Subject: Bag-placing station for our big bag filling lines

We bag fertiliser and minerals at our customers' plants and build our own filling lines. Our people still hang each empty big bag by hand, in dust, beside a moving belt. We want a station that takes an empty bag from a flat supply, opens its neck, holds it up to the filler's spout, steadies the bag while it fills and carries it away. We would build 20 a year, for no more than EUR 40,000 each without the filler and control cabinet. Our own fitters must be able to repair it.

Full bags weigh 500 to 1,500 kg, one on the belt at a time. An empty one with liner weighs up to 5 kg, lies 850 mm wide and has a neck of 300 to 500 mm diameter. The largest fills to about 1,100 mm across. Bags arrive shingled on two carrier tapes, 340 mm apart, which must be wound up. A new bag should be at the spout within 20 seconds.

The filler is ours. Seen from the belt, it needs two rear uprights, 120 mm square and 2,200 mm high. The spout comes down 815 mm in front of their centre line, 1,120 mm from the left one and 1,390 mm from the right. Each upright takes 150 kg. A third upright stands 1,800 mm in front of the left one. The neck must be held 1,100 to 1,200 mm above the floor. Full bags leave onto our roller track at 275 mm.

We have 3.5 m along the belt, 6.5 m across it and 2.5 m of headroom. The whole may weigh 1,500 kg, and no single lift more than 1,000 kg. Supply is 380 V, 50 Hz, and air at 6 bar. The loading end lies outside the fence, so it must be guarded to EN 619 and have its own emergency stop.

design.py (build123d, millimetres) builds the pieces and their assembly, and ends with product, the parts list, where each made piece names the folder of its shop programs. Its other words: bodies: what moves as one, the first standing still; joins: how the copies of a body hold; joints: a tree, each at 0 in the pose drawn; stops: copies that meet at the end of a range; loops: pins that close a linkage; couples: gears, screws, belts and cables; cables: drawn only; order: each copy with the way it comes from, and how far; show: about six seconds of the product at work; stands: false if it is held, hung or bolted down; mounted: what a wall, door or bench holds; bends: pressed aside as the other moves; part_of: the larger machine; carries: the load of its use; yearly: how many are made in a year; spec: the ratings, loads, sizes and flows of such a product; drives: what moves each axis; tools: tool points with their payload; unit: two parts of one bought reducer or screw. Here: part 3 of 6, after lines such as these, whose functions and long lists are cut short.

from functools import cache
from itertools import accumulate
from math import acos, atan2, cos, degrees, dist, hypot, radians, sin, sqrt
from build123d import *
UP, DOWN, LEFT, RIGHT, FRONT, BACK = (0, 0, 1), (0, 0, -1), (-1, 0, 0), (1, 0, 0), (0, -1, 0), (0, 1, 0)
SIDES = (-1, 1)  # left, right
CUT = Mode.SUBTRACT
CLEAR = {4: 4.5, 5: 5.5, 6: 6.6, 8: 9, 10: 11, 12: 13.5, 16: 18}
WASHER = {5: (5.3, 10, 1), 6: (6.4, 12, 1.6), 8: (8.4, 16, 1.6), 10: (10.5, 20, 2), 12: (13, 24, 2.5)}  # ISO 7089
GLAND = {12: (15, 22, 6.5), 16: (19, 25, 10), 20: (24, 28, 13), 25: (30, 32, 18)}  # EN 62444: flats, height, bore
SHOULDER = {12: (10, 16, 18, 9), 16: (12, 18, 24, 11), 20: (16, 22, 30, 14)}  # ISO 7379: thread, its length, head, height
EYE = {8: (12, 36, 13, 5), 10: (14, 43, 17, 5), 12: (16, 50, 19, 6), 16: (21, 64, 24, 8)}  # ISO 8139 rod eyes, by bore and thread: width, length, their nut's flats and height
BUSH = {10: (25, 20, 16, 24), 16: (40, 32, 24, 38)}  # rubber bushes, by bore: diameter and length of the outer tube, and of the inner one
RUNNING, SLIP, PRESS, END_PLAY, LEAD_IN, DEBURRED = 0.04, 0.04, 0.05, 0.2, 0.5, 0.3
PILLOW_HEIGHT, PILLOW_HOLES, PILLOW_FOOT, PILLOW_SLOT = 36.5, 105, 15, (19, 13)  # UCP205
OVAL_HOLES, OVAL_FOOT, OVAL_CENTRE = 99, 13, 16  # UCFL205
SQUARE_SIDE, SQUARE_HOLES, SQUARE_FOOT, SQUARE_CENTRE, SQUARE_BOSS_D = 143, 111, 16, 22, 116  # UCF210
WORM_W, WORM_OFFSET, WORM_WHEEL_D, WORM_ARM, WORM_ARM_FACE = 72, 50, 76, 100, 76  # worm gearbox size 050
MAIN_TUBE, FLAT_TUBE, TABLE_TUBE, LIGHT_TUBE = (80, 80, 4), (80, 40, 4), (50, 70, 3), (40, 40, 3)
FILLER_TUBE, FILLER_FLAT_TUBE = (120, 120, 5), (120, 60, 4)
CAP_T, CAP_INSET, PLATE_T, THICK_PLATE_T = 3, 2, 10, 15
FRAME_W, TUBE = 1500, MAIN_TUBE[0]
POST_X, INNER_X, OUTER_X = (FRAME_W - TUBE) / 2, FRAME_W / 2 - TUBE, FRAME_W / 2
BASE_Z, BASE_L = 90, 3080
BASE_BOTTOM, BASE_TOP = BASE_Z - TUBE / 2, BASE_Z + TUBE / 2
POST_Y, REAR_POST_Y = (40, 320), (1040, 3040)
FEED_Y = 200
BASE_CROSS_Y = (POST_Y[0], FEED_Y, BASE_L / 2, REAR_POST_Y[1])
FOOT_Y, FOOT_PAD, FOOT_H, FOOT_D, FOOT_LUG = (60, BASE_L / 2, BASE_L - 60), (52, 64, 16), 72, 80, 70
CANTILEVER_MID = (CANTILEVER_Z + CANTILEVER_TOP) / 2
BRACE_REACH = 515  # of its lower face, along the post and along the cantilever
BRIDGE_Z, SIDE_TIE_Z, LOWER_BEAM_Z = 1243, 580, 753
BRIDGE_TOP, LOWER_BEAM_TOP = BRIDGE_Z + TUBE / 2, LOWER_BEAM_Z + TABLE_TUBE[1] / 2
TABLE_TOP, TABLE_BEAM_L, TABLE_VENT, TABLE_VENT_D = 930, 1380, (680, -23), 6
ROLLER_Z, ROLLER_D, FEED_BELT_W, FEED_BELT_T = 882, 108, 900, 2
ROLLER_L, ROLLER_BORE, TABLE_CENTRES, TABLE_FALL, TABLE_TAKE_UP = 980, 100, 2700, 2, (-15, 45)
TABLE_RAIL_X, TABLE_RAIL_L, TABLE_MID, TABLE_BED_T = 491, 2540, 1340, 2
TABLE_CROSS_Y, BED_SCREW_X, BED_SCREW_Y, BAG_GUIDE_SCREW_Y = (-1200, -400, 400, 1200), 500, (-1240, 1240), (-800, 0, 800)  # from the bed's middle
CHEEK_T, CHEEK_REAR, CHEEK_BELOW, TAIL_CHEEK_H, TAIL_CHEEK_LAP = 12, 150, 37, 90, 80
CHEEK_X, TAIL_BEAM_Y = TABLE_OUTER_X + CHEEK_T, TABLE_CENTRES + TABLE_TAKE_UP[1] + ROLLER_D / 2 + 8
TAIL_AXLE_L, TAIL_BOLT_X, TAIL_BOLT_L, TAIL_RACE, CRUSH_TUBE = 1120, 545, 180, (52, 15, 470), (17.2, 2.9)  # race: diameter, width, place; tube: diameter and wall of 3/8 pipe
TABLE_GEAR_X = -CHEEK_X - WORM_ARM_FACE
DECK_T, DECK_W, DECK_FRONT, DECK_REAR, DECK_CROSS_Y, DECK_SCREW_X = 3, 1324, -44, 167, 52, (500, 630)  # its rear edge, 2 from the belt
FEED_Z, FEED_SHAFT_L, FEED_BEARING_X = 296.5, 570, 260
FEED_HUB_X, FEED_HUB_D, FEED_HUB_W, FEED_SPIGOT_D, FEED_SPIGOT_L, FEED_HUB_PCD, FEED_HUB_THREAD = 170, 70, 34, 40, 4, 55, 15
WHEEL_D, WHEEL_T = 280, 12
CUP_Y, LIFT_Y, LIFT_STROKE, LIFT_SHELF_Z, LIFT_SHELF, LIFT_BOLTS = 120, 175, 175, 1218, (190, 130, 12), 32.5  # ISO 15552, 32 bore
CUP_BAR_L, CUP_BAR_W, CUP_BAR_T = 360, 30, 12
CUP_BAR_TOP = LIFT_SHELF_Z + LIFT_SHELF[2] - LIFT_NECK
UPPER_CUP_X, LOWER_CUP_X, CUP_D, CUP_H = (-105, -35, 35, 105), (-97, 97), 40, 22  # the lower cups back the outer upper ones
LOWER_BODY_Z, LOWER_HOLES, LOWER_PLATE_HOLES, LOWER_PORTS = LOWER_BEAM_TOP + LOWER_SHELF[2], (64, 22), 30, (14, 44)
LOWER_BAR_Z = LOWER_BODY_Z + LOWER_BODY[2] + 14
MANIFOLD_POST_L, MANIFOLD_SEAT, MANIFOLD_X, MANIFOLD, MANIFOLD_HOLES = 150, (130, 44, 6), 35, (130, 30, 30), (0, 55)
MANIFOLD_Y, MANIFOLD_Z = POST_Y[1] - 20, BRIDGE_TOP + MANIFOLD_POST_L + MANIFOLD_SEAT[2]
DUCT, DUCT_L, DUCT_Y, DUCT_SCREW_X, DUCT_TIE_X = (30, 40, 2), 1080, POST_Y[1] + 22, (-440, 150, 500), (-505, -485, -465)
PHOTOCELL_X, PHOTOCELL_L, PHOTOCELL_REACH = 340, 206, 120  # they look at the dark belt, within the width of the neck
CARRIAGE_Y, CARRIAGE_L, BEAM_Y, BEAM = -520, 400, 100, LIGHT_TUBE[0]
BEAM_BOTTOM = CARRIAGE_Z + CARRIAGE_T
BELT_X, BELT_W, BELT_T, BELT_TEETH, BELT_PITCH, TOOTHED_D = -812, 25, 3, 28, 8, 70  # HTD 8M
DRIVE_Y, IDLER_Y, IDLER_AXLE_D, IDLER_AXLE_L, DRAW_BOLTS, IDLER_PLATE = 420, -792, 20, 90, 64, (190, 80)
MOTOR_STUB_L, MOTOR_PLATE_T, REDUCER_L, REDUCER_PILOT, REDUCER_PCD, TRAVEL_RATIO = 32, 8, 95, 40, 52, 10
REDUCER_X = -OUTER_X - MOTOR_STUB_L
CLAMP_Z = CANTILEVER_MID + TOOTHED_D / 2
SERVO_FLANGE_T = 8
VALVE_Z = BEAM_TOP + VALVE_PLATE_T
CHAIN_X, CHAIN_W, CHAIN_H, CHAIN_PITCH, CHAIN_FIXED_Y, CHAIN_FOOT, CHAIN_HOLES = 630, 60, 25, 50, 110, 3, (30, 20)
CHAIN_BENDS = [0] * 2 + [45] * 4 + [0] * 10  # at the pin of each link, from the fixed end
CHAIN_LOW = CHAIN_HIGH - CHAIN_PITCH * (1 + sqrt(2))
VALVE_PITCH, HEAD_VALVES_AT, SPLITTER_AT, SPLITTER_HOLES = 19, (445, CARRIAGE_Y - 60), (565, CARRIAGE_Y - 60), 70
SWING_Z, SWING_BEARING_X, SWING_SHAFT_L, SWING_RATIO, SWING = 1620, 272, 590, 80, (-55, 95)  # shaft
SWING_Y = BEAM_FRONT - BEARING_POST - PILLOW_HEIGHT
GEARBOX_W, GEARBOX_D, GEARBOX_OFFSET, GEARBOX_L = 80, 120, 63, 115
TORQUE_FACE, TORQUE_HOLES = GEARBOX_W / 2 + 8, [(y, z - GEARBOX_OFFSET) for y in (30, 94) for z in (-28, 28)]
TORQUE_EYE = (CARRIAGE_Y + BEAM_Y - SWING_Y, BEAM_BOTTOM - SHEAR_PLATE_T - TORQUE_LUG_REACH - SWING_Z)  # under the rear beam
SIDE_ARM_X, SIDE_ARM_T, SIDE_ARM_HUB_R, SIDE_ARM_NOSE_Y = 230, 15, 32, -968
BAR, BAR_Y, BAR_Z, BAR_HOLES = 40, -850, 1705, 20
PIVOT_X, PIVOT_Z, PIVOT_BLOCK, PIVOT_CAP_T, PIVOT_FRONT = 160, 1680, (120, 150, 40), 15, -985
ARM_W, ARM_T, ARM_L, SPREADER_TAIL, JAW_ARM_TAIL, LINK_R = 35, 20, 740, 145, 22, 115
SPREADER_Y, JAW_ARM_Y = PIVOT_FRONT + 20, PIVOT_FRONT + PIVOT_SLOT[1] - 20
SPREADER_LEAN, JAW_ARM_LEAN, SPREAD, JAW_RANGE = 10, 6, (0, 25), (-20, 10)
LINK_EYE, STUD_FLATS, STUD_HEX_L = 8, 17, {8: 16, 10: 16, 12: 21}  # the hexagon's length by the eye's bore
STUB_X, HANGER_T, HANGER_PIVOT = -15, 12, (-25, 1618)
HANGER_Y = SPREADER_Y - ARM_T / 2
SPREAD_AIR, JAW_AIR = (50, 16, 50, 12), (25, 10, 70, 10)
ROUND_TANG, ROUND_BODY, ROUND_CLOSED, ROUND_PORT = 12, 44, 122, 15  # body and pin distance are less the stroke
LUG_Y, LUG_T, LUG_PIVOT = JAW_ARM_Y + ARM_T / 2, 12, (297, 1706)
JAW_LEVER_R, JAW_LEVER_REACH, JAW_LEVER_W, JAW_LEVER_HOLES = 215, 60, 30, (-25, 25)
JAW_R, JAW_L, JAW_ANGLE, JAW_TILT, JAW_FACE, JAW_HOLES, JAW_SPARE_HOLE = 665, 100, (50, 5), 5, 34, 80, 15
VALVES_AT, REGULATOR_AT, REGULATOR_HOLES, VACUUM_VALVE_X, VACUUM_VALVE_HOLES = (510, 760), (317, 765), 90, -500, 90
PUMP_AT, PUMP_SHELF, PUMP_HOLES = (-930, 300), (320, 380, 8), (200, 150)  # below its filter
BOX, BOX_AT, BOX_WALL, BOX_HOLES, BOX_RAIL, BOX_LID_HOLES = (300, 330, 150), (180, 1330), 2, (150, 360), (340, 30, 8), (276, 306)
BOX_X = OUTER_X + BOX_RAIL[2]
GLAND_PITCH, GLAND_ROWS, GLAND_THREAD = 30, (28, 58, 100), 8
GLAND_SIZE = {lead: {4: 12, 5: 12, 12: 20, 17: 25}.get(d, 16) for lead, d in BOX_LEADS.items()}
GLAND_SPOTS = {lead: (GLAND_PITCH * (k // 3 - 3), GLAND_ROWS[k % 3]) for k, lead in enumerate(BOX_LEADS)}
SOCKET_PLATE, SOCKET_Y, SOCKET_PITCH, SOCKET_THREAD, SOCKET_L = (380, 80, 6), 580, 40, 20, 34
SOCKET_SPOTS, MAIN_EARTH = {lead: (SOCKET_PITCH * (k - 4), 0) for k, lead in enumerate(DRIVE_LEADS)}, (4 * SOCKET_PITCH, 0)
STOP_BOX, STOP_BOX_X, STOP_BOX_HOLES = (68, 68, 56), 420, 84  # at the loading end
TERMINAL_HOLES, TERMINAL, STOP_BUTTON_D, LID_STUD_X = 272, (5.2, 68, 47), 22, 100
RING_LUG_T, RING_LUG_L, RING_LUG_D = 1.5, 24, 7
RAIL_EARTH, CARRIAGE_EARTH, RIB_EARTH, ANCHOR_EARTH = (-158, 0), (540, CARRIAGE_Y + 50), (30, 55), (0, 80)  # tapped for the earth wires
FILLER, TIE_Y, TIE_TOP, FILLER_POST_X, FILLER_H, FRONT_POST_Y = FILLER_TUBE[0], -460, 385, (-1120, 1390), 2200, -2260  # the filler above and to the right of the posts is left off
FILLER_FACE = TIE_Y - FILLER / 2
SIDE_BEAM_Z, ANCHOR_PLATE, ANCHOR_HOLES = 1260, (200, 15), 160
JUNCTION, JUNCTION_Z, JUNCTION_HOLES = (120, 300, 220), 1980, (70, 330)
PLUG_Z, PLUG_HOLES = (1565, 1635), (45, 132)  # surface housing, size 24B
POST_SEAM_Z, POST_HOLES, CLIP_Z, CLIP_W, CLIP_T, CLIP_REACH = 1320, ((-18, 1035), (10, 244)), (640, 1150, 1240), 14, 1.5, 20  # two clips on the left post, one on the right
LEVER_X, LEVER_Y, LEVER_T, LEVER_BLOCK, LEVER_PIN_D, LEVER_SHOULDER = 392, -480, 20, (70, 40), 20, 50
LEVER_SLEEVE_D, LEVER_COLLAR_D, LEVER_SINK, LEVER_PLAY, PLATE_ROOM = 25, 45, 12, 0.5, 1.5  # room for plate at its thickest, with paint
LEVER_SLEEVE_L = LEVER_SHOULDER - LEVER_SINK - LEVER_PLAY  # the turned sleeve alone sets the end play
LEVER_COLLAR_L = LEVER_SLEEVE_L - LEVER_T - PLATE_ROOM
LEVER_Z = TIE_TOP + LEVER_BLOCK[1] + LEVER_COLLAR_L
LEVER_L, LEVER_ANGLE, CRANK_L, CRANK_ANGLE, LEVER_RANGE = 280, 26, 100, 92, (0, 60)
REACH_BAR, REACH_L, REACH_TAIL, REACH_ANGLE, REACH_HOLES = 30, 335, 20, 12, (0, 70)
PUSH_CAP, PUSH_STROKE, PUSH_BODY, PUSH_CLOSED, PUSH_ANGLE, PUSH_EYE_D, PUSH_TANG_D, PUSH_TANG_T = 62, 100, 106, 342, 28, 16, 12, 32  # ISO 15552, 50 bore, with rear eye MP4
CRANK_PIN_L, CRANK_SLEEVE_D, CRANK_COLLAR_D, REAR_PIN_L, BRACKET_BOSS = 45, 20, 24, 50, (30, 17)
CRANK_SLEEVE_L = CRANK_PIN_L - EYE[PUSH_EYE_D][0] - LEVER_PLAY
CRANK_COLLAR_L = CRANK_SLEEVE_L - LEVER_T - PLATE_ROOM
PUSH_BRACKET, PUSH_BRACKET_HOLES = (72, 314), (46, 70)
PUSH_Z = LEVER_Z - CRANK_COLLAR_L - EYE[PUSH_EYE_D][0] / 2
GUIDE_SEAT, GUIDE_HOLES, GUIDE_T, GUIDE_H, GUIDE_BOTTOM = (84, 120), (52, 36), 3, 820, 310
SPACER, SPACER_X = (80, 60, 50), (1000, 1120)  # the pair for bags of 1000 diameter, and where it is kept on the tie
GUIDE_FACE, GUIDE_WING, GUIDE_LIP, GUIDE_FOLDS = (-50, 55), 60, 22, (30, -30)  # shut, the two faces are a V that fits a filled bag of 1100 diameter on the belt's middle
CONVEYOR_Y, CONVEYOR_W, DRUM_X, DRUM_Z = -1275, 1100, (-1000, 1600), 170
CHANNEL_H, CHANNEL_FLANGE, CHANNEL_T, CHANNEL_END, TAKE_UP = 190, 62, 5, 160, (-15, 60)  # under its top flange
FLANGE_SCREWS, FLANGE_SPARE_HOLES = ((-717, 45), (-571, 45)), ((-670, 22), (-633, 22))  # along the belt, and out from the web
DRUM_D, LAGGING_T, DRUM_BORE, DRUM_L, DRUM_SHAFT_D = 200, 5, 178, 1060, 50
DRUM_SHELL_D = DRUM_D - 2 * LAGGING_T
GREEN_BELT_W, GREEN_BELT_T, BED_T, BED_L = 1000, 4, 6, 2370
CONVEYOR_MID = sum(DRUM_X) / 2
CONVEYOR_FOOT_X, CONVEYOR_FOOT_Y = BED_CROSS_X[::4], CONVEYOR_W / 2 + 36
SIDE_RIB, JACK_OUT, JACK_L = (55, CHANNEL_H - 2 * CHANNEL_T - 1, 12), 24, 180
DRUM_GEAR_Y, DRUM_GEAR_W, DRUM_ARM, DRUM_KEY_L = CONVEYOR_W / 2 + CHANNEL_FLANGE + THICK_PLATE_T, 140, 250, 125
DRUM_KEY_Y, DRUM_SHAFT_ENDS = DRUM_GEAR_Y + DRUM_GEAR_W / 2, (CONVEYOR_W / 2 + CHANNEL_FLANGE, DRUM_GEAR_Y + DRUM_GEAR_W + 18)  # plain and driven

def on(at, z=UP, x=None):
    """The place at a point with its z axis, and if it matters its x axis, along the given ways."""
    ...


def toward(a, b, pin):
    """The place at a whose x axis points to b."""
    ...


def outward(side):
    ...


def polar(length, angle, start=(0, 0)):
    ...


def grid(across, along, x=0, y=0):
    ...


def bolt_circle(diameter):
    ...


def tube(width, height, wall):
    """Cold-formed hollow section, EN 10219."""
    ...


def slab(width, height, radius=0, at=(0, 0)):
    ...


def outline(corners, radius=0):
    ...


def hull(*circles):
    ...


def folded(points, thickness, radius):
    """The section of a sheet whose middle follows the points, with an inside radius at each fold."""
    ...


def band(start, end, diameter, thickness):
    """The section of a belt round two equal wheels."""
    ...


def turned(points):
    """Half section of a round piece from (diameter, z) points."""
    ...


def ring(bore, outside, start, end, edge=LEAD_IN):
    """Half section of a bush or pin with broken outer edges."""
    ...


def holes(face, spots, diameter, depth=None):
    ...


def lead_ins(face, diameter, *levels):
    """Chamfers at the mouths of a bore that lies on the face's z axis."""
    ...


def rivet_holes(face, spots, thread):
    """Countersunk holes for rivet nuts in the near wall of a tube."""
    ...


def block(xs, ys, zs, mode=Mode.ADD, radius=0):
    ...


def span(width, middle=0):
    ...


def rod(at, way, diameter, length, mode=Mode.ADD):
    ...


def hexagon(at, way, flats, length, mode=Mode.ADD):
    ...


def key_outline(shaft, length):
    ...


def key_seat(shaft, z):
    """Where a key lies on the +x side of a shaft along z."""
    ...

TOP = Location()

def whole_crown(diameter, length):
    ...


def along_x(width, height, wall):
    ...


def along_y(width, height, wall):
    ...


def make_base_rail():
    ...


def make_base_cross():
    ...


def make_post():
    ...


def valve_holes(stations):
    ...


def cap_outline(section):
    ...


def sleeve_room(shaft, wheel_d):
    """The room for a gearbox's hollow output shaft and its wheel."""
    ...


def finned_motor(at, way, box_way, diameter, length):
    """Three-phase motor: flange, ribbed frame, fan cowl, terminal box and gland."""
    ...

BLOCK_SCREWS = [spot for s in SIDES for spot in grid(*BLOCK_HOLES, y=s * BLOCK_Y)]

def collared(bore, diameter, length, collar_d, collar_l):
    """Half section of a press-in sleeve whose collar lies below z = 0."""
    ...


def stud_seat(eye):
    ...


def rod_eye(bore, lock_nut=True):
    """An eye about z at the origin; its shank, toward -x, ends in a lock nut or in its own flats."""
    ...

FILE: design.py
@cache
def make_round_rod(bore, shaft, stroke, eye):
    """Its eye is the origin."""
    piston = ROUND_TANG + 13 - ROUND_CLOSED - stroke
    with BuildPart() as plunger:
        rod((piston, 0, 0), RIGHT, bore - 0.1, 14)
        rod((piston, 0, 0), RIGHT, shaft, -piston - EYE[eye][1])
        rod_eye(eye)
    return plunger.part


# Valves, pump and boxes


@cache
def make_valve_bank(stations, *regulated):
    """It lies on z = 0, its coils toward +y, its ports up; some stations may have a pressure regulator."""
    with BuildPart() as bank:
        block(span(valve_holes(stations) + 12), span(56), (0, 24), radius=2)
        for x in valve_places(stations):
            block(span(18, x), (-34, 32), (24, 51))
            for y in (-16, 8):
                rod((x, y, 51), UP, 11, 14)
        for x in [valve_places(stations)[k] for k in regulated]:
            block(span(18, x), (-62, -34), (24, 44))
            rod((x, -52, 44), UP, 16, 16)
        for y, diameter in ((-18, 12), (0, 15), (18, 12)):
            rod((-valve_holes(stations) / 2 - 22, y, 12), RIGHT, diameter, 17)
        rod((valve_holes(stations) / 2 + 5, 15, 12), RIGHT, 14, 17)
        with Locations(*[on((valve_holes(stations) / 2 + 17, y, 12), RIGHT) for y in (-19, -3)]):
            Cone(6, 4, 24)  # silencers
        holes(TOP, [(s * valve_holes(stations) / 2, 0) for s in SIDES], CLEAR[5])
    return bank.part


@cache
def make_valve_coils(stations):
    with BuildPart() as coils:
        block(span(stations * VALVE_PITCH - 4), (50, 64), (28, 40))
        for x in valve_places(stations):
            block(span(17, x), (32, 62), (26, 49))
            block(span(16, x), (36, 60), (49, 80), radius=3)
    return coils.part


def valve_places(stations):
    return [(k - (stations - 1) / 2) * VALVE_PITCH for k in range(stations)]


@cache
def make_signal_splitter():
    with BuildPart() as splitter:
        block(span(SPLITTER_HOLES + 16), span(54), (0, 20), radius=4)
        for x, y in [(x, s * 14) for x in (-20, 0, 20) for s in SIDES]:
            rod((x, y, 20), UP, 15, 42)
        holes(TOP, [(s * SPLITTER_HOLES / 2, 0) for s in SIDES], CLEAR[5])
    return splitter.part


@cache
def make_filter_regulator():
    """Its bracket lies on z = 0; the bowl hangs toward -y."""
    with BuildPart() as unit:
        block(span(REGULATOR_HOLES + 14), span(24), (0, 3), radius=3)
        block(span(40), span(36), (3, 48), radius=4)
        rod((0, -18, 27), FRONT, 34, 55)
        rod((0, -73, 27), FRONT, 10, 12)
        rod((0, 18, 27), BACK, 28, 32)
        rod((0, 0, 48), UP, 34, 14)
        rod((-38, 0, 30), RIGHT, 16, 76)
        holes(TOP, [(s * REGULATOR_HOLES / 2, 0) for s in SIDES], CLEAR[5], 3)
    return unit.part


@cache
def make_vacuum_valve():
    with BuildPart() as valve:
        block(span(VACUUM_VALVE_HOLES + 16), span(40), (0, 3), radius=4)
        block(span(70), (-22, 60), (3, 44), radius=6)
        rod((-10, 0, 44), UP, 36, 22)
        block((-35, 60), (26, 70), (3, 44), radius=6)
        rod((40, 48, 3), DOWN, 34, 103)
        hexagon((40, 48, -70), DOWN, 38, 12)
        rod((-35, 48, 24), LEFT, 22, 18)
        for y in (38, 58):
            rod((60, y, 24), RIGHT, 16, 18)
        holes(TOP, [(s * VACUUM_VALVE_HOLES / 2, 0) for s in SIDES], CLEAR[5], 3)
    return valve.part


PUMP_FILTER, PUMP_MOTOR = (0, -125, 225), ((0, -90, 115), BACK, UP, 124, 230)


@cache
def make_vacuum_pump():
    """Side-channel pump with its inlet filter on top; it stands on z = 0."""
    with BuildPart() as pump:
        block(span(PUMP_HOLES[0] + 30), span(PUMP_HOLES[1] + 30), (0, 8), radius=8)
        block(span(130), (-100, 90), (5, 70))
        rod((0, -160, 115), BACK, 220, 70)
        finned_motor(*PUMP_MOTOR)
        rod((*PUMP_FILTER[:2], 200), UP, 40, 30)
        rod(PUMP_FILTER, UP, 125, 75)
        rod((*PUMP_FILTER[:2], 300), UP, 133, 8)
        rod((*PUMP_FILTER[:2], 275), RIGHT, 36, 90)
        holes(TOP, grid(*PUMP_HOLES), CLEAR[8], 8)
    return pump.part


@cache
def make_terminal_box():
    """Its back lies on z = 0; the glands go into its -y wall."""
    width, height, depth = BOX
    with BuildPart() as box:
        block(span(width), span(height), (0, depth), radius=4)
        block(span(width - 2 * BOX_WALL), span(height - 2 * BOX_WALL), (BOX_WALL, depth), CUT, 2)
        for x, y in grid(*BOX_LID_HOLES):
            block(span(21, x), span(21, y), (depth - 12, depth))
        for x in span(BOX_HOLES[0]):
            block(span(30, x), span(BOX_HOLES[1] + 26), (0, BOX_WALL), radius=4)
        block(span(width - 10), (1 - height / 2, GLAND_THREAD - height / 2), (12, 122))
        for s in SIDES:
            rod((s * TERMINAL_HOLES / 2, 0, 1), UP, 14, 13)
        holes(on((0, 0, depth)), grid(*BOX_LID_HOLES), 6, 12)
        holes(on((0, 0, 14)), [(s * TERMINAL_HOLES / 2, 0) for s in SIDES], 5, 11)
        holes(TOP, grid(*BOX_HOLES), CLEAR[8], BOX_WALL)
        for lead, spot in GLAND_SPOTS.items():
            holes(on((0, -height / 2, 0), FRONT), [spot], GLAND_SIZE[lead], GLAND_THREAD)
    return box.part


@cache
def make_box_lid():
    with BuildPart() as lid:
        extrude(slab(*BOX[:2], 4), BOX_WALL)
        rod((0, 0, 0), DOWN, 32, 6)
        rod((LID_STUD_X, 0, 0), DOWN, 6, 12)  # earth stud
        holes(TOP, grid(*BOX_LID_HOLES), CLEAR[6])
        Hole(STOP_BUTTON_D / 2)
    return lid.part


@cache
def make_terminal_strip():
    with BuildPart() as strip:
        block(span(TERMINAL_HOLES + 14), span(35), (0, 2))  # top-hat rail, EN 60715
        for k in range(-22, 23):
            block(span(TERMINAL[0] - 0.2, k * TERMINAL[0]), span(TERMINAL[1]), (2, TERMINAL[2]))
        block(span(44 * TERMINAL[0]), span(30), (2, 40))
        holes(TOP, [(s * TERMINAL_HOLES / 2, 0) for s in SIDES], CLEAR[5])
    return strip.part


@cache
def make_gland(size):
    flats, height, bore = GLAND[size]
    neck, cap = 0.8 * flats, 1.12 * flats
    with BuildPart() as gland:
        revolve(turned([(0, 0), (neck, 0), (neck, 5.5), (cap, 5.5), (cap, height - 6), (neck, height), (0, height)]))
        hexagon((0, 0, 0), UP, flats, 3.5)
        rod((0, 0, 0), DOWN, size, GLAND_THREAD)
        Hole(bore / 2)
    return gland.part


@cache
def make_ring_lug():
    """Its barrel points toward +x."""
    with BuildPart() as lug:
        extrude(hull((0, 0, 6), (12, 0, 3)), RING_LUG_T)
        rod((10, 0, RING_LUG_D / 2), RIGHT, RING_LUG_D - 0.2, RING_LUG_L - 10)
        Hole(WASHER[6][0] / 2)
    return lug.part


@cache
def make_stop_button():
    with BuildPart() as button:
        revolve(turned([(0, -45), (STOP_BUTTON_D - 2, -45), (STOP_BUTTON_D - 2, -12), (STOP_BUTTON_D, -12), (STOP_BUTTON_D, 0), (30, 0), (30, 10), (20, 10), (20, 18), (40, 18), (40, 26), (28, 32), (0, 32)]))
    return button.part


@cache
def make_stop_box():
    """Its back lies on z = 0, and its gland points toward -y."""
    width, height, depth = STOP_BOX
    with BuildPart() as box:
        block(span(width), span(height), (0, depth), radius=6)
        block(span(width - 6), span(height - 6), (3, depth - 8), CUT, 3)
        block(span(STOP_BOX_HOLES + 14), span(20), (0, 3), radius=4)
        rod((0, -height / 2, depth / 2), FRONT, 16, 20)
        rod((0, 0, depth / 2), FRONT, GLAND[12][2], height, CUT)
        holes(on((0, 0, depth)), [(0, 0)], STOP_BUTTON_D, 8)
        holes(TOP, [(x, 0) for x in span(STOP_BOX_HOLES)], CLEAR[5], 3)
    return box.part


@cache
def make_socket():
    """A screened M23 socket, screwed into a plate whose face is z = 0; its lead leaves toward -z."""
    with BuildPart() as socket:
        revolve(turned([(0, -SOCKET_L), (17, -SOCKET_L), (17, -10), (SOCKET_THREAD, -10), (SOCKET_THREAD, 0), (23, 0), (23, 24), (20, 24), (20, 10), (0, 10)]))
        hexagon((0, 0, 0), UP, 27, 6)
        block((9, 10.5), span(2.5), (10, 24))  # key
    return socket.part


@cache
def make_cable_clip(d):
    """A P-clip on z = 0 round a lead along y; its screw lies toward -x."""
    with BuildPart() as clip:
        rod((0, -CLIP_W / 2, d / 2 + CLIP_T), BACK, d + 2 * CLIP_T - 0.2, CLIP_W)
        block((-CLIP_REACH - CLIP_W / 2, 0), span(CLIP_W), (0, CLIP_T - 0.1))
        rod((0, -CLIP_W / 2, d / 2 + CLIP_T), BACK, d, CLIP_W, CUT)
        rod((-CLIP_REACH, 0, 0), UP, CLIP_W - 2, 2 * CLIP_T)
        holes(TOP, [(-CLIP_REACH, 0)], CLEAR[5])
    return clip.part


@cache
def make_junction_box():
    """Its back lies on z = 0, with a fixing lug above and below."""
    width, height, depth = JUNCTION
    with BuildPart() as box:
        block(span(width), span(height), (0, depth - 12), radius=4)
        block(span(width + 4), span(height + 4), (depth - 12, depth), radius=5)
        block(span(width - 3), span(height - 3), (2, depth - 2), CUT, 3)
        block(span(JUNCTION_HOLES[0] + 24), span(JUNCTION_HOLES[1] + 24), (0, 2))
        for z in (70, 150):
            rod((0, -height / 2, z), FRONT, 26, 20)
        for y, z in [(s * (height / 2 - 45), z) for s in SIDES for z in (20, 50, 160, 190)]:
            rod((width / 2, y, z), RIGHT, 9, 3)  # screws of the terminal rails
        holes(TOP, grid(*JUNCTION_HOLES), CLEAR[5], 2)
    return box.part


@cache
def make_heavy_plug():
    """Surface housing, hood and locking levers of a size 24B connector, with a gland at each end."""
    with BuildPart() as plug:
        block(span(PLUG_HOLES[0] + 14), span(PLUG_HOLES[1] + 14), (0, 6), radius=5)
        block(span(45), span(120), (6, 45), radius=6)
        block(span(43), span(120), (45, 100), radius=10)
        for s in SIDES:
            block(span(56), span(12, s * 36), (30, 60))
        rod((0, 50, 76), BACK, 26, 24)
        rod((0, -54, 26), FRONT, 24, 22)
        holes(TOP, grid(*PLUG_HOLES), CLEAR[5], 6)
    return plug.part


# Filler frame and centring levers


POST_FRONT = on((0, -FILLER / 2, -ANCHOR_PLATE[1]), FRONT)


@cache
def make_left_filler_post():
    with BuildPart() as post:
        extrude(tube(*FILLER_TUBE), FILLER_H - ANCHOR_PLATE[1])
        holes(POST_FRONT, grid(*JUNCTION_HOLES, y=JUNCTION_Z), 5, 10)
        holes(POST_FRONT, grid(*PLUG_HOLES, y=PLUG_Z[0]), 5, 10)
        holes(POST_FRONT, POST_HOLES, 9, 10)
        holes(Rot(0, 0, 90) * POST_FRONT, [(-CLIP_REACH, z) for z in CLIP_Z[:2]], 5, 10)
    return post.part


@cache
def make_right_filler_post():
    with BuildPart() as post:
        extrude(tube(*FILLER_TUBE), POST_SEAM_Z - ANCHOR_PLATE[1])
        holes(POST_FRONT, [(-CLIP_REACH, CLIP_Z[2])], 5, 10)
    return post.part


@cache
def make_upper_filler_post():
    with BuildPart() as post:
        extrude(tube(*FILLER_TUBE), FILLER_H - POST_SEAM_Z)
        holes(on((0, -FILLER / 2, -POST_SEAM_Z), FRONT), grid(*PLUG_HOLES, y=PLUG_Z[1]), 5, 10)
    return post.part


@cache
def make_front_filler_post():
    with BuildPart() as post:
        extrude(tube(*FILLER_TUBE), SIDE_BEAM_Z - ANCHOR_PLATE[1])
    return post.part


SIDE_BEAM_L = FILLER_FACE - FRONT_POST_Y + FILLER / 2


@cache
def make_side_beam():
    with BuildPart() as beam:
        extrude(along_y(*FILLER_TUBE), SIDE_BEAM_L)
    return beam.part


@cache
def make_upper_side_beam():
    with BuildPart() as beam:
        extrude(along_y(*FILLER_FLAT_TUBE), SIDE_BEAM_L)
    return beam.part


@cache
def make_filler_cap():
    with BuildPart() as cap:
        extrude(cap_outline(FILLER_TUBE), CAP_T)
    return cap.part


@cache
def make_upper_beam_cap():
    with BuildPart() as cap:
        extrude(cap_outline(FILLER_FLAT_TUBE), CAP_T)
    return cap.part


@cache
def make_anchor_plate():
    with BuildPart() as plate:
        extrude(slab(ANCHOR_PLATE[0], ANCHOR_PLATE[0], 8), ANCHOR_PLATE[1])
        holes(TOP, grid(ANCHOR_HOLES, ANCHOR_HOLES), CLEAR[16])
        holes(TOP, [ANCHOR_EARTH], 6)
    return plate.part


CRANK, ELBOW = polar(CRANK_L, CRANK_ANGLE), polar(LEVER_L, LEVER_ANGLE)
PUSH_PIVOT = polar(PUSH_CLOSED, 180 - PUSH_ANGLE, CRANK)
BRACKET_BOLTS = grid(*PUSH_BRACKET_HOLES, LEVER_X + PUSH_PIVOT[0], TIE_Y)
TIE_X = (FILLER_POST_X[0] + FILLER / 2, FILLER_POST_X[1] - FILLER / 2)
SPACER_SPOTS = [spot for x in SPACER_X for spot in grid(*GUIDE_HOLES, x)]


@cache
def make_tie():
    """Its origin lies midway between the levers."""
    with BuildPart() as tie:
        extrude(Pos(TIE_X[0]) * along_x(*FILLER_TUBE), TIE_X[1] - TIE_X[0])
        rivet_holes(on((0, -TIE_Y, FILLER / 2)), [(s * x, y) for s in SIDES for x, y in BRACKET_BOLTS], 10)
        rivet_holes(on((0, 0, FILLER / 2)), SPACER_SPOTS, 8)
    return tie.part


@cache
def make_lever_block():
    with BuildPart() as seat:
        extrude(Plane.YZ * slab(LEVER_BLOCK[0] - 10, LEVER_BLOCK[1], at=(0, LEVER_BLOCK[1] / 2)), LEVER_BLOCK[0] / 2, both=True)
        Hole(SHOULDER[LEVER_PIN_D][0] / 2)
        holes(on((0, 0, LEVER_BLOCK[1])), [(0, 0)], LEVER_PIN_D, LEVER_SINK)
        lead_ins(TOP, LEVER_PIN_D, LEVER_BLOCK[1])
    return seat.part


@cache
def make_lever_sleeve():
    with BuildPart() as sleeve:
        revolve(collared(LEVER_PIN_D, LEVER_SLEEVE_D, LEVER_SLEEVE_L, LEVER_COLLAR_D, LEVER_COLLAR_L))
        lead_ins(TOP, LEVER_PIN_D, -LEVER_COLLAR_L, LEVER_SLEEVE_L - LEVER_COLLAR_L)
    return sleeve.part


LAP_SCREWS = [polar(at, REACH_ANGLE - 90, ELBOW) for at in REACH_HOLES]


@cache
def make_lever():
    """The right one; the left one is the same piece turned over."""
    with BuildPart() as lever:
        with BuildSketch():
            add(hull((0, 0, 28), (*ELBOW, 18)))
            add(hull((0, 0, 28), (*CRANK, 18)))
            add(hull(*[(*spot, 18) for spot in LAP_SCREWS]))
        extrude(amount=LEVER_T)
        Hole(LEVER_SLEEVE_D / 2)
        lead_ins(TOP, LEVER_SLEEVE_D, 0, LEVER_T)
        holes(TOP, [CRANK], CRANK_SLEEVE_D)
        lead_ins(Pos(*CRANK), CRANK_SLEEVE_D, 0, LEVER_T)
        holes(TOP, LAP_SCREWS, CLEAR[10])
    return lever.part


@cache
def make_reach_bar():
    with BuildPart() as bar:
        extrude(Plane.YZ.offset(-REACH_TAIL) * slab(REACH_BAR, REACH_BAR), REACH_TAIL + REACH_L)
        holes(TOP, [(x, 0) for x in REACH_HOLES], 10)
    return bar.part


@cache
def make_guide_seat():
    with BuildPart() as seat:
        extrude(slab(*GUIDE_SEAT, 4), PLATE_T)
        holes(TOP, grid(*GUIDE_HOLES), 8)
    return seat.part


@cache
def make_guide_spacer():
    """It goes between a guide plate and its seat, and brings the plate in to a slimmer bag."""
    with BuildPart() as spacer:
        extrude(slab(*SPACER[:2], 3), SPACER[2])
        holes(TOP, grid(*GUIDE_HOLES), CLEAR[8])
    return spacer.part


REACH_Z = LEVER_Z - REACH_BAR / 2
GUIDE_KNEE = polar(GUIDE_WING, -GUIDE_FOLDS[0], (GUIDE_FACE[1], -GUIDE_T / 2))
GUIDE_LINE = [(GUIDE_FACE[0], GUIDE_LIP), (GUIDE_FACE[0], -GUIDE_T / 2), (GUIDE_FACE[1], -GUIDE_T / 2), GUIDE_KNEE, polar(GUIDE_LIP, -GUIDE_FOLDS[1], GUIDE_KNEE)]


@cache
def make_right_guide_plate():
    """Its origin lies on its back, between the screws."""
    with BuildPart() as plate:
        extrude(Plane.XY.offset(GUIDE_BOTTOM - REACH_Z) * folded(GUIDE_LINE, GUIDE_T, GUIDE_T), GUIDE_H, dir=UP)
        holes(on((0, 0, 0), FRONT), grid(*GUIDE_HOLES), CLEAR[8], 2 * GUIDE_T)
    return plate.part


@cache
def make_left_guide_plate():
    with BuildPart() as plate:
        add(make_right_guide_plate())
        mirror(about=Plane.YZ, mode=Mode.REPLACE)
    return plate.part


BRACKET_REAR = LEVER_Y + PUSH_PIVOT[1] - TIE_Y


@cache
def make_cylinder_bracket():
    with BuildPart() as bracket:
        extrude(slab(*PUSH_BRACKET, 6, (0, BRACKET_REAR + 22 - PUSH_BRACKET[1] / 2)), PLATE_T)
        holes(TOP, grid(*PUSH_BRACKET_HOLES), CLEAR[10])
        holes(TOP, [(0, BRACKET_REAR)], SHOULDER[PUSH_TANG_D][0])
    return bracket.part


@cache
def make_crank_sleeve():
    with BuildPart() as sleeve:
        revolve(collared(PUSH_EYE_D, CRANK_SLEEVE_D, CRANK_SLEEVE_L, CRANK_COLLAR_D, CRANK_COLLAR_L))
        lead_ins(TOP, PUSH_EYE_D, -CRANK_COLLAR_L, CRANK_SLEEVE_L - CRANK_COLLAR_L)
    return sleeve.part


@cache
def make_bracket_boss():
    with BuildPart() as boss:
        rod((0, 0, 0), UP, *BRACKET_BOSS)
        Hole(PUSH_TANG_D / 2)
    return boss.part


PUSH_CAP_L, PUSH_START = 32, 27
PUSH_END = PUSH_START + PUSH_BODY + PUSH_STROKE
PUSH_PORTS = (PUSH_START + PUSH_CAP_L / 2, PUSH_END - PUSH_CAP_L / 2)


@cache
def make_push_caps():
    """End caps, tie rods and rear eye of a lever cylinder, along x; the ports stand toward +y."""
    with BuildPart() as caps:
        Cylinder(14, PUSH_TANG_T)
        block((0, PUSH_START), span(28), span(PUSH_TANG_T))
        for x in PUSH_PORTS:
            extrude(Plane.YZ.offset(x) * slab(PUSH_CAP, PUSH_CAP, 6), PUSH_CAP_L / 2, both=True)
            rod((x, 0, 0), BACK, 14, PUSH_CAP / 2 + 16)
        for y, z in grid(44, 44):
            rod((PUSH_START, y, z), RIGHT, 6, PUSH_END - PUSH_START)
        rod((PUSH_END, 0, 0), RIGHT, 40, 26)
        rod((PUSH_END - PUSH_CAP_L, 0, 0), RIGHT, 20.1, 60, CUT)
        Hole(PUSH_TANG_D / 2)
    return caps.part


@cache
def make_push_tube():
    with BuildPart() as barrel:
        extrude(Plane.YZ.offset(PUSH_START + PUSH_CAP_L) * slab(56, 56, 9), PUSH_END - PUSH_START - 2 * PUSH_CAP_L)
        holes(on((0, 0, 0), RIGHT), [(0, 0)], 50, PUSH_END)
        holes(on((0, 0, 0), RIGHT), grid(44, 44), 6.2, PUSH_END)
    return barrel.part


@cache
def make_push_rod():
    """Its eye is the origin."""
    piston = PUSH_START + PUSH_CAP_L + 0.5 - PUSH_CLOSED
    with BuildPart() as plunger:
        rod((piston, 0, 0), RIGHT, 49.9, PUSH_BODY - 2 * PUSH_CAP_L - 1)
        rod((piston, 0, 0), RIGHT, 20, -piston - EYE[PUSH_EYE_D][1])
        rod_eye(PUSH_EYE_D)
    return plunger.part


# Discharge conveyor


CHANNEL_L = DRUM_X[1] - DRUM_X[0] + 2 * CHANNEL_END
CHANNEL_LINE = [(x, y * (CHANNEL_H - CHANNEL_T) / 2) for x, y in ((CHANNEL_FLANGE, 1), (CHANNEL_T / 2, 1), (CHANNEL_T / 2, -1), (CHANNEL_FLANGE, -1))]
CHANNEL_R = 6


@cache
def make_conveyor_side():
    """A channel along z, its tail end toward -z; the same piece serves both sides."""
    drum = CHANNEL_L / 2 - CHANNEL_END
    with BuildPart() as side:
        extrude(folded(CHANNEL_LINE, CHANNEL_T, CHANNEL_R), CHANNEL_L / 2, both=True)
        web, flange = on((0, 0, 0), LEFT, UP), on((0, CHANNEL_H / 2, -CONVEYOR_MID), BACK, UP)
        with BuildSketch(Plane(web)):
            for end, extra in ((1, 0), (-1, -TAKE_UP[0])):
                with Locations((end * CHANNEL_L / 2, 0)):
                    SlotCenterToCenter(2 * (CHANNEL_END + extra), DRUM_SHAFT_D + 3)
            with Locations(*grid(SQUARE_HOLES, SQUARE_HOLES, -drum - sum(TAKE_UP) / 2)):
                SlotCenterToCenter(TAKE_UP[1] - TAKE_UP[0], CLEAR[12])
            with Locations(*grid(SQUARE_HOLES, SQUARE_HOLES, drum)):
                Circle(CLEAR[12] / 2)
        extrude(amount=2 * CHANNEL_T, both=True, mode=CUT)
        holes(flange, FLANGE_SCREWS + FLANGE_SPARE_HOLES, 8, 2 * CHANNEL_T)
    return side.part

@cache
def make_conveyor_leg():
    with BuildPart() as leg:
        extrude(tube(*LIGHT_TUBE), DRUM_Z - CHANNEL_H / 2 - BASE_BOTTOM)
    return leg.part


@cache
def make_bed_cross():
    with BuildPart() as cross:
        extrude(along_y(*TABLE_TUBE), CONVEYOR_W / 2, both=True)
    return cross.part


@cache
def make_slider_bed():
    with BuildPart() as bed:
        extrude(slab(BED_L, CONVEYOR_W - 10, 5), BED_T)
    return bed.part


@cache
def make_side_rib():
    """It stands in the channel over a leg; the two at the tail take the jack screws."""
    width, height, thickness = SIDE_RIB
    half = [(width, height / 2), (CHANNEL_R + 2, height / 2), (0, height / 2 - CHANNEL_R - 2)]
    with BuildPart() as rib:
        extrude(outline(half + [(x, -y) for x, y in half[::-1]]), thickness)
        holes(TOP, [(JACK_OUT, 0)], 12)
        holes(TOP, [RIB_EARTH], 6)
    return rib.part


@cache
def make_nut_plate():
    with BuildPart() as plate:
        extrude(slab(SQUARE_SIDE, SQUARE_SIDE, 14), THICK_PLATE_T)
        Hole((DRUM_SHAFT_D + 3) / 2)
        holes(TOP, grid(SQUARE_HOLES, SQUARE_HOLES), 12)
    return plate.part


@cache
def make_reaction_plate():
    with BuildPart() as plate:
        extrude(slab(80, CHANNEL_H + 8, 4), THICK_PLATE_T)
        Hole(16 / 2)
    return plate.part


@cache
def make_drum_lagging():
    with BuildPart() as lagging:  # without its grooves
        revolve(turned(whole_crown(DRUM_D, DRUM_L) + whole_crown(DRUM_SHELL_D, DRUM_L)[::-1]))
    return lagging.part


@cache
def make_tail_shaft():
    with BuildPart() as shaft:  # bright bar h9
        revolve(ring(0, DRUM_SHAFT_D, -DRUM_SHAFT_ENDS[0], DRUM_SHAFT_ENDS[0], DEBURRED))
    return shaft.part


@cache
def make_drive_shaft():
    with BuildPart() as shaft:  # bright bar h9
        revolve(ring(0, DRUM_SHAFT_D, -DRUM_SHAFT_ENDS[0], DRUM_SHAFT_ENDS[1], DEBURRED))
        extrude(key_seat(DRUM_SHAFT_D, DRUM_KEY_Y) * key_outline(DRUM_SHAFT_D, DRUM_KEY_L), DRUM_SHAFT_D, mode=CUT)
    return shaft.part


@cache
def make_conveyor_belt():
    with BuildPart() as belt:  # flat across the crowns, and without its lacing
        extrude(band(*DRUM_X, DRUM_D, GREEN_BELT_T), GREEN_BELT_W / 2, both=True)
    return belt.part


DRUM_MOTOR = ((205, 0, 0), RIGHT, UP, 175, 320)


@cache
def make_drum_gearmotor():
    """Output along z, motor toward +x, torque arm toward +y, with an eye for a rubber bush."""
    bush_d, bush_l, _, core_l = BUSH[16]
    with BuildPart() as case:
        block((-110, 190), span(210), span(DRUM_GEAR_W), radius=40)
        extrude(Plane.XY.offset((core_l - bush_l - DRUM_GEAR_W) / 2) * hull((0, 40, 62), (0, DRUM_ARM, bush_d / 2 + 14)), bush_l)
        rod((180, 0, 0), RIGHT, 120, 30)
        finned_motor(*DRUM_MOTOR)
        sleeve_room(DRUM_SHAFT_D, 170)
        holes(TOP, [(0, DRUM_ARM)], bush_d)
    return case.part


# Places


def spots(face, points):
    return [face * Pos(*point) for point in points]


def point(place, *local):
    return tuple((place * Pos(*local)).position)


FEET = [(s * POST_X, y) for s in SIDES for y in FOOT_Y]
LEGS = [(x, CONVEYOR_Y + s * CONVEYOR_FOOT_Y) for s in SIDES for x in CONVEYOR_FOOT_X]
FOOT_WAYS = [outward(s) for s in SIDES for _ in FOOT_Y] + [(0, s, 0) for s in SIDES for _ in CONVEYOR_FOOT_X]
PAD_Z = BASE_BOTTOM - FOOT_PAD[2]
BRACE_IN = (BRACE_REACH - TUBE / sqrt(2)) / 2

FEED_AXIS = on((0, FEED_Y, FEED_Z), RIGHT, UP)
FEED_BEARINGS = [on((s * FEED_BEARING_X, FEED_Y, FEED_Z), outward(s), UP) for s in SIDES]
FEED_WHEELS = [(x, k) for x in (-FEED_HUB_X, FEED_HUB_X) for k in SIDES]
TABLE = Pos(0, FEED_Y, ROLLER_Z) * Rot(-TABLE_FALL, 0, 0)
TABLE_BED = TABLE * Pos(0, TABLE_MID, ROLLER_D / 2 - TABLE_BED_T)
TABLE_FRAME, TAIL_BEAM = TABLE_BED * Pos(0, 0, -TABLE_TUBE[1] / 2), TABLE * Pos(0, TAIL_BEAM_Y + TABLE_TUBE[0] / 2, 0)
HEAD_ROLLER, TAIL_ROLLER = on((0, FEED_Y, ROLLER_Z), RIGHT, UP), TABLE * on((0, TABLE_CENTRES, 0), RIGHT)
TABLE_GEAR = HEAD_ROLLER * Pos(0, 0, TABLE_GEAR_X)
FEED_SLEEVE, TABLE_SLEEVE = [place * Rot(180, 0, 0) for place in (FEED_AXIS, TABLE_GEAR)]
TAIL_BOLTS = [TAIL_BEAM * on((s * TAIL_BOLT_X, TABLE_TUBE[0] / 2, 0), BACK) for s in SIDES]
TABLE_BEARINGS = [on((s * (CHEEK_X + OVAL_CENTRE), FEED_Y, ROLLER_Z), outward(s), UP) for s in SIDES]
TABLE_BOLTS = [place * Pos(0, k * OVAL_HOLES / 2, OVAL_FOOT - OVAL_CENTRE) for place in TABLE_BEARINGS for k in SIDES]
TABLE_NUTS = [place * on((0, 0, -OVAL_FOOT - CHEEK_T), DOWN) for place in TABLE_BOLTS]
WHEEL_BOLTS = [FEED_AXIS * on((*spot, x + k * (FEED_HUB_W / 2 + WHEEL_T)), (0, 0, k)) for x, k in FEED_WHEELS for spot in bolt_circle(FEED_HUB_PCD)]
DECK_BOLTS = [Pos(s * x, DECK_CROSS_Y, TABLE_TOP) for s in SIDES for x in DECK_SCREW_X]
BED_BOLTS, BAG_GUIDE_BOLTS = [[TABLE_BED * Pos(s * BED_SCREW_X, y) for s in SIDES for y in row] for row in (BED_SCREW_Y, BAG_GUIDE_SCREW_Y)]
DUCT_BOLTS = [Pos(x, DUCT_Y, BRIDGE_TOP) for x in DUCT_SCREW_X]
PHOTOCELLS = [on((s * PHOTOCELL_X, POST_Y[1], BRIDGE_Z - TUBE / 2), UP, outward(s)) for s in SIDES]

LIFT, UPPER_BAR, LOWER, LOWER_BAR = Pos(0, LIFT_Y, LIFT_SHELF_Z), Pos(0, LIFT_Y, CUP_BAR_TOP - CUP_BAR_T), Pos(0, CUP_Y, LOWER_BODY_Z), Pos(0, CUP_Y, LOWER_BAR_Z)
UPPER_STEMS = [on((x, CUP_Y, CUP_BAR_TOP - CUP_BAR_T), DOWN) for x in UPPER_CUP_X]
LOWER_STEMS = [on((x, CUP_Y, LOWER_BAR_Z + CUP_BAR_T)) for x in LOWER_CUP_X]
MANIFOLD_AT = Pos(MANIFOLD_X, MANIFOLD_Y, MANIFOLD_Z)

REDUCER = on((REDUCER_X, DRIVE_Y, CANTILEVER_MID), LEFT, DOWN)
TRAVEL_SERVO, DRIVE_PULLEY = REDUCER * Pos(0, 0, -REDUCER_L), REDUCER * Pos(0, 0, REDUCER_X - BELT_X)
IDLER = on((BELT_X, IDLER_Y, CANTILEVER_MID), RIGHT)
DRAW_BOLT_X = [BELT_X + s * DRAW_BOLTS / 2 for s in SIDES]
CLAMP_AT = Pos(BELT_X, CARRIAGE_Y, CLAMP_Z)
BLOCK_BOLTS = [Pos(s * POST_X + x, CARRIAGE_Y + y, BEAM_BOTTOM) for s in SIDES for x, y in BLOCK_SCREWS]
CHAIN_START = on((CHAIN_X, CHAIN_FIXED_Y, CHAIN_LOW), RIGHT)
CHAIN = list(accumulate(CHAIN_BENDS[1:] + [0], lambda place, bend: place * Pos(CHAIN_PITCH, 0) * Rot(0, 0, bend), initial=CHAIN_START))

SWING_AXIS = on((0, SWING_Y, SWING_Z), RIGHT, UP)
SWING_SERVO = on((0, SWING_Y + GEARBOX_L, SWING_Z - GEARBOX_OFFSET), FRONT)
SWING_BEARINGS = [on((s * SWING_BEARING_X, SWING_Y, SWING_Z), outward(s), FRONT) for s in SIDES]
FEED_BOLTS, SWING_BOLTS = [[place * on((PILLOW_FOOT - PILLOW_HEIGHT, k * PILLOW_HOLES / 2, 0), RIGHT) for place in places for k in SIDES] for places in (FEED_BEARINGS, SWING_BEARINGS)]
ARM_HUBS = [on((s * SIDE_ARM_X, SWING_Y, SWING_Z), outward(s), UP) for s in SIDES]
HANGER = on((STUB_X, HANGER_Y + HANGER_T, BAR_Z), FRONT)
TORQUE_PLATE = on((-TORQUE_FACE - PLATE_T, SWING_Y, SWING_Z), RIGHT)
TORQUE_BUSHES = [FEED_AXIS * on((-WORM_ARM, 0, WORM_ARM_FACE), DOWN), TABLE_GEAR * on((0, WORM_ARM, WORM_ARM_FACE), DOWN), TORQUE_PLATE * Pos(*TORQUE_EYE, (PLATE_T - BUSH[10][3]) / 2)]  # reels, table, swing

PIVOTS = [(s * PIVOT_X, PIVOT_FRONT, PIVOT_Z) for s in SIDES]
SPREADER = {s: Pos(s * PIVOT_X, SPREADER_Y, PIVOT_Z) * Rot(0, s * SPREADER_LEAN, 0) for s in SIDES}
JAW_ARM = {s: Pos(s * PIVOT_X, JAW_ARM_Y, PIVOT_Z) * Rot(0, -s * JAW_ARM_LEAN, 0) for s in SIDES}
JAW = {s: JAW_ARM[s] * Pos(0, -ARM_T / 2, -JAW_R) * Rot(0, s * JAW_TILT, 0) for s in SIDES}
JAW_BOLTS = [JAW[s] * on((0, -JAW_ANGLE[1], k * JAW_HOLES / 2), FRONT) for s in SIDES for k in SIDES]
LINK_PINS = [point(SPREADER[s], 0, -ARM_T / 2, s * LINK_R) for s in SIDES]
SPREAD_PINS = [(HANGER_PIVOT[0], HANGER_Y, HANGER_PIVOT[1]), point(SPREADER[1], 0, -ARM_T / 2, -LINK_R)]
JAW_PINS = {s: [(s * LUG_PIVOT[0], LUG_Y, LUG_PIVOT[1]), point(JAW_ARM[s], s * JAW_LEVER_REACH, ARM_T / 2, -JAW_LEVER_R)] for s in SIDES}
LINK_STUDS, SPREAD_STUDS, JAW_STUDS = [[on(at, FRONT) for at in pins] for pins in (LINK_PINS, SPREAD_PINS, JAW_PINS[-1] + JAW_PINS[1])]


def strut(ends, pin):
    """The places of both eyes of a link or cylinder, x pointing from the first to the second."""
    first = toward(*ends, pin)
    return first, first * Pos(dist(*ends), 0, 0)


def eyes(pins, bore):
    return [(x, y - STUD_HEX_L[bore] - EYE[bore][0] / 2, z) for x, y, z in pins]


def at_lever(side, spot, z):
    return (side * (LEVER_X + spot[0]), LEVER_Y + spot[1], z)


LINK, SPREAD_CYLINDER = strut(eyes(LINK_PINS, LINK_EYE), BACK), strut(eyes(SPREAD_PINS, SPREAD_AIR[3]), BACK)
JAW_CYLINDER = {s: strut(eyes(JAW_PINS[s], JAW_AIR[3]), (0, -s, 0)) for s in SIDES}
PUSH_CYLINDER = {s: strut([at_lever(s, PUSH_PIVOT, PUSH_Z), at_lever(s, CRANK, PUSH_Z)], (0, 0, s)) for s in SIDES}
REACH = {s: Pos(at_lever(s, ELBOW, REACH_Z)) * Rot(0, 0, s * REACH_ANGLE) for s in SIDES}
GUIDE = {s: REACH[s] * Pos(0, -REACH_L - PLATE_T, 0) for s in SIDES}
TIE_BOLTS = [Pos(s * x, y, TIE_TOP) for s in SIDES for x, y in BRACKET_BOLTS]
SPACER_BOLTS = [Pos(x, TIE_Y + y, TIE_TOP) for x, y in SPACER_SPOTS]
REAR_SEATS, CRANK_SEATS = [on(at_lever(s, PUSH_PIVOT, TIE_TOP + PLATE_T)) for s in SIDES], [on(at_lever(s, CRANK, LEVER_Z + LEVER_T + PLATE_ROOM)) for s in SIDES]

FILLER_POSTS = [(FILLER_POST_X[0], TIE_Y), (FILLER_POST_X[1], TIE_Y), (FILLER_POST_X[0], FRONT_POST_Y)]
SIDE_BEAMS = [(FILLER_POST_X[0], FRONT_POST_Y - FILLER / 2, SIDE_BEAM_Z + z) for z in (FILLER / 2, FILLER + FILLER_FLAT_TUBE[1] / 2)]
JUNCTION_AT = on((FILLER_POST_X[0], FILLER_FACE, JUNCTION_Z), FRONT)
PLUGS = [on((x, FILLER_FACE, z), FRONT) for x, z in zip(FILLER_POST_X, PLUG_Z)]  # filler, signals
CLIPS = [on((FILLER_POST_X[0] + FILLER / 2, TIE_Y, z), RIGHT) for z in CLIP_Z[:2]] + [on((FILLER_POST_X[1], FILLER_FACE, CLIP_Z[2]), FRONT)]

DRUM_ENDS = [on((x, CONVEYOR_Y, DRUM_Z), (0, s, 0), outward(k)) for x, k in zip(DRUM_X, SIDES) for s in SIDES[::-1]]  # tail far, tail near, head far, head near
DRUM_BEARINGS = [end * Pos(0, 0, CONVEYOR_W / 2 + CHANNEL_T + SQUARE_CENTRE) for end in DRUM_ENDS]
DRUM_BOLTS = [place * Pos(x, y, SQUARE_FOOT - SQUARE_CENTRE) for place in DRUM_BEARINGS for x, y in grid(SQUARE_HOLES, SQUARE_HOLES)]
DRIVE_END = DRUM_ENDS[3] * Rot(0, 0, 180)
DRUM_GEAR, DRUM_SLEEVE = [end * Pos(0, 0, DRUM_GEAR_Y + DRUM_GEAR_W / 2) for end in (DRUM_ENDS[3] * Rot(0, 0, 90), DRIVE_END)]
REACTION = DRUM_GEAR * Pos(0, DRUM_ARM, -DRUM_GEAR_W / 2)
WEB_Y = [CONVEYOR_Y + s * (CONVEYOR_W / 2 + CHANNEL_T) for s in SIDES]
SIDE_RIBS = [on((x - s * SIDE_RIB[2] / 2, y, DRUM_Z), outward(s), (0, s, 0)) for s, y in zip(SIDES, WEB_Y) for x in CONVEYOR_FOOT_X]

VALVES, HEAD_VALVES = on((VALVES_AT[0], 0, VALVES_AT[1]), FRONT, LEFT), on((*HEAD_VALVES_AT, VALVE_Z), UP, LEFT)
SPLITTER, REGULATOR = Pos(*SPLITTER_AT, VALVE_Z), on((REGULATOR_AT[0], 0, REGULATOR_AT[1]), FRONT)
VACUUM_VALVE, PUMP = Pos(VACUUM_VALVE_X, TABLE_TUBE[0] / 2, LOWER_BEAM_TOP), Pos(*PUMP_AT, BASE_Z + 10 + PUMP_SHELF[2])
TERMINAL_BOX = on((BOX_X, *BOX_AT), RIGHT)
SOCKET_FACE, LOADING_STOP = on((POST_X + SOCKET_PLATE[2] / 2, SOCKET_Y, BASE_TOP + SOCKET_PLATE[1] / 2), RIGHT), TAIL_BEAM * on((STOP_BOX_X, TABLE_TUBE[0] / 2, 0), BACK, LEFT)
SOCKETS = {lead: SOCKET_FACE * Pos(*spot) for lead, spot in SOCKET_SPOTS.items()}
GLANDS = {lead: TERMINAL_BOX * on((x, -BOX[1] / 2, z), FRONT, UP) for lead, (x, z) in GLAND_SPOTS.items()}
EARTHS = {
    "frame earth": TERMINAL_BOX * on((RAIL_EARTH[0], -BOX_HOLES[1] / 2, 0), UP, FRONT),
    "carriage earth": Pos(*CARRIAGE_EARTH, VALVE_Z),
    "conveyor earth": SIDE_RIBS[-1] * on((*RIB_EARTH, 0), DOWN),
    "filler earth": Pos(*FILLER_POSTS[1]) * on((*ANCHOR_EARTH, ANCHOR_PLATE[1]), UP, BACK),
    "main earth": SOCKET_FACE * Pos(*MAIN_EARTH),
}


def pair(distance, z):
    return [(s * distance / 2, 0, z) for s in SIDES]


def raised(places, height):
    return [place * Pos(0, 0, height) for place in places]


def on_washers(places, d):
    return raised(places, WASHER[d][2])


def glands(size):
    return [place for lead, place in GLANDS.items() if GLAND_SIZE[lead] == size]


def sockets(encoder):
    return [place for lead, place in SOCKETS.items() if lead.endswith("encoder") == encoder]


def stud_seats(places, eye):
    return raised(places, stud_seat(eye))


def flange_screws(servo, sizes):
    return [servo * on((x, y, -SERVO_FLANGE_T), DOWN) for x, y in bolt_circle(sizes[3])]


BEAM_BOLTS = spots(VALVES, pair(valve_holes(6), 0)) + spots(REGULATOR, pair(REGULATOR_HOLES, 0)) + spots(VACUUM_VALVE, pair(VACUUM_VALVE_HOLES, 0))
STOP_BOX_BOLTS = spots(LOADING_STOP, pair(STOP_BOX_HOLES, 0))
LINK_SEATS, SPREAD_SEATS, JAW_SEATS = stud_seats(LINK_STUDS, LINK_EYE), stud_seats(SPREAD_STUDS, SPREAD_AIR[3]), stud_seats(JAW_STUDS, JAW_AIR[3])


if __name__ == "__main__":
    assembly = Compound(children=[
        *[Location((s * POST_X, 0, BASE_Z)) * make_base_rail() for s in SIDES],  # Base rail
        *[Location((0, y, BASE_Z)) * make_base_cross() for y in BASE_CROSS_Y],  # Base cross
        *[Location((s * POST_X, y, BASE_TOP)) * make_post() for s in SIDES for y in POST_Y],  # Post
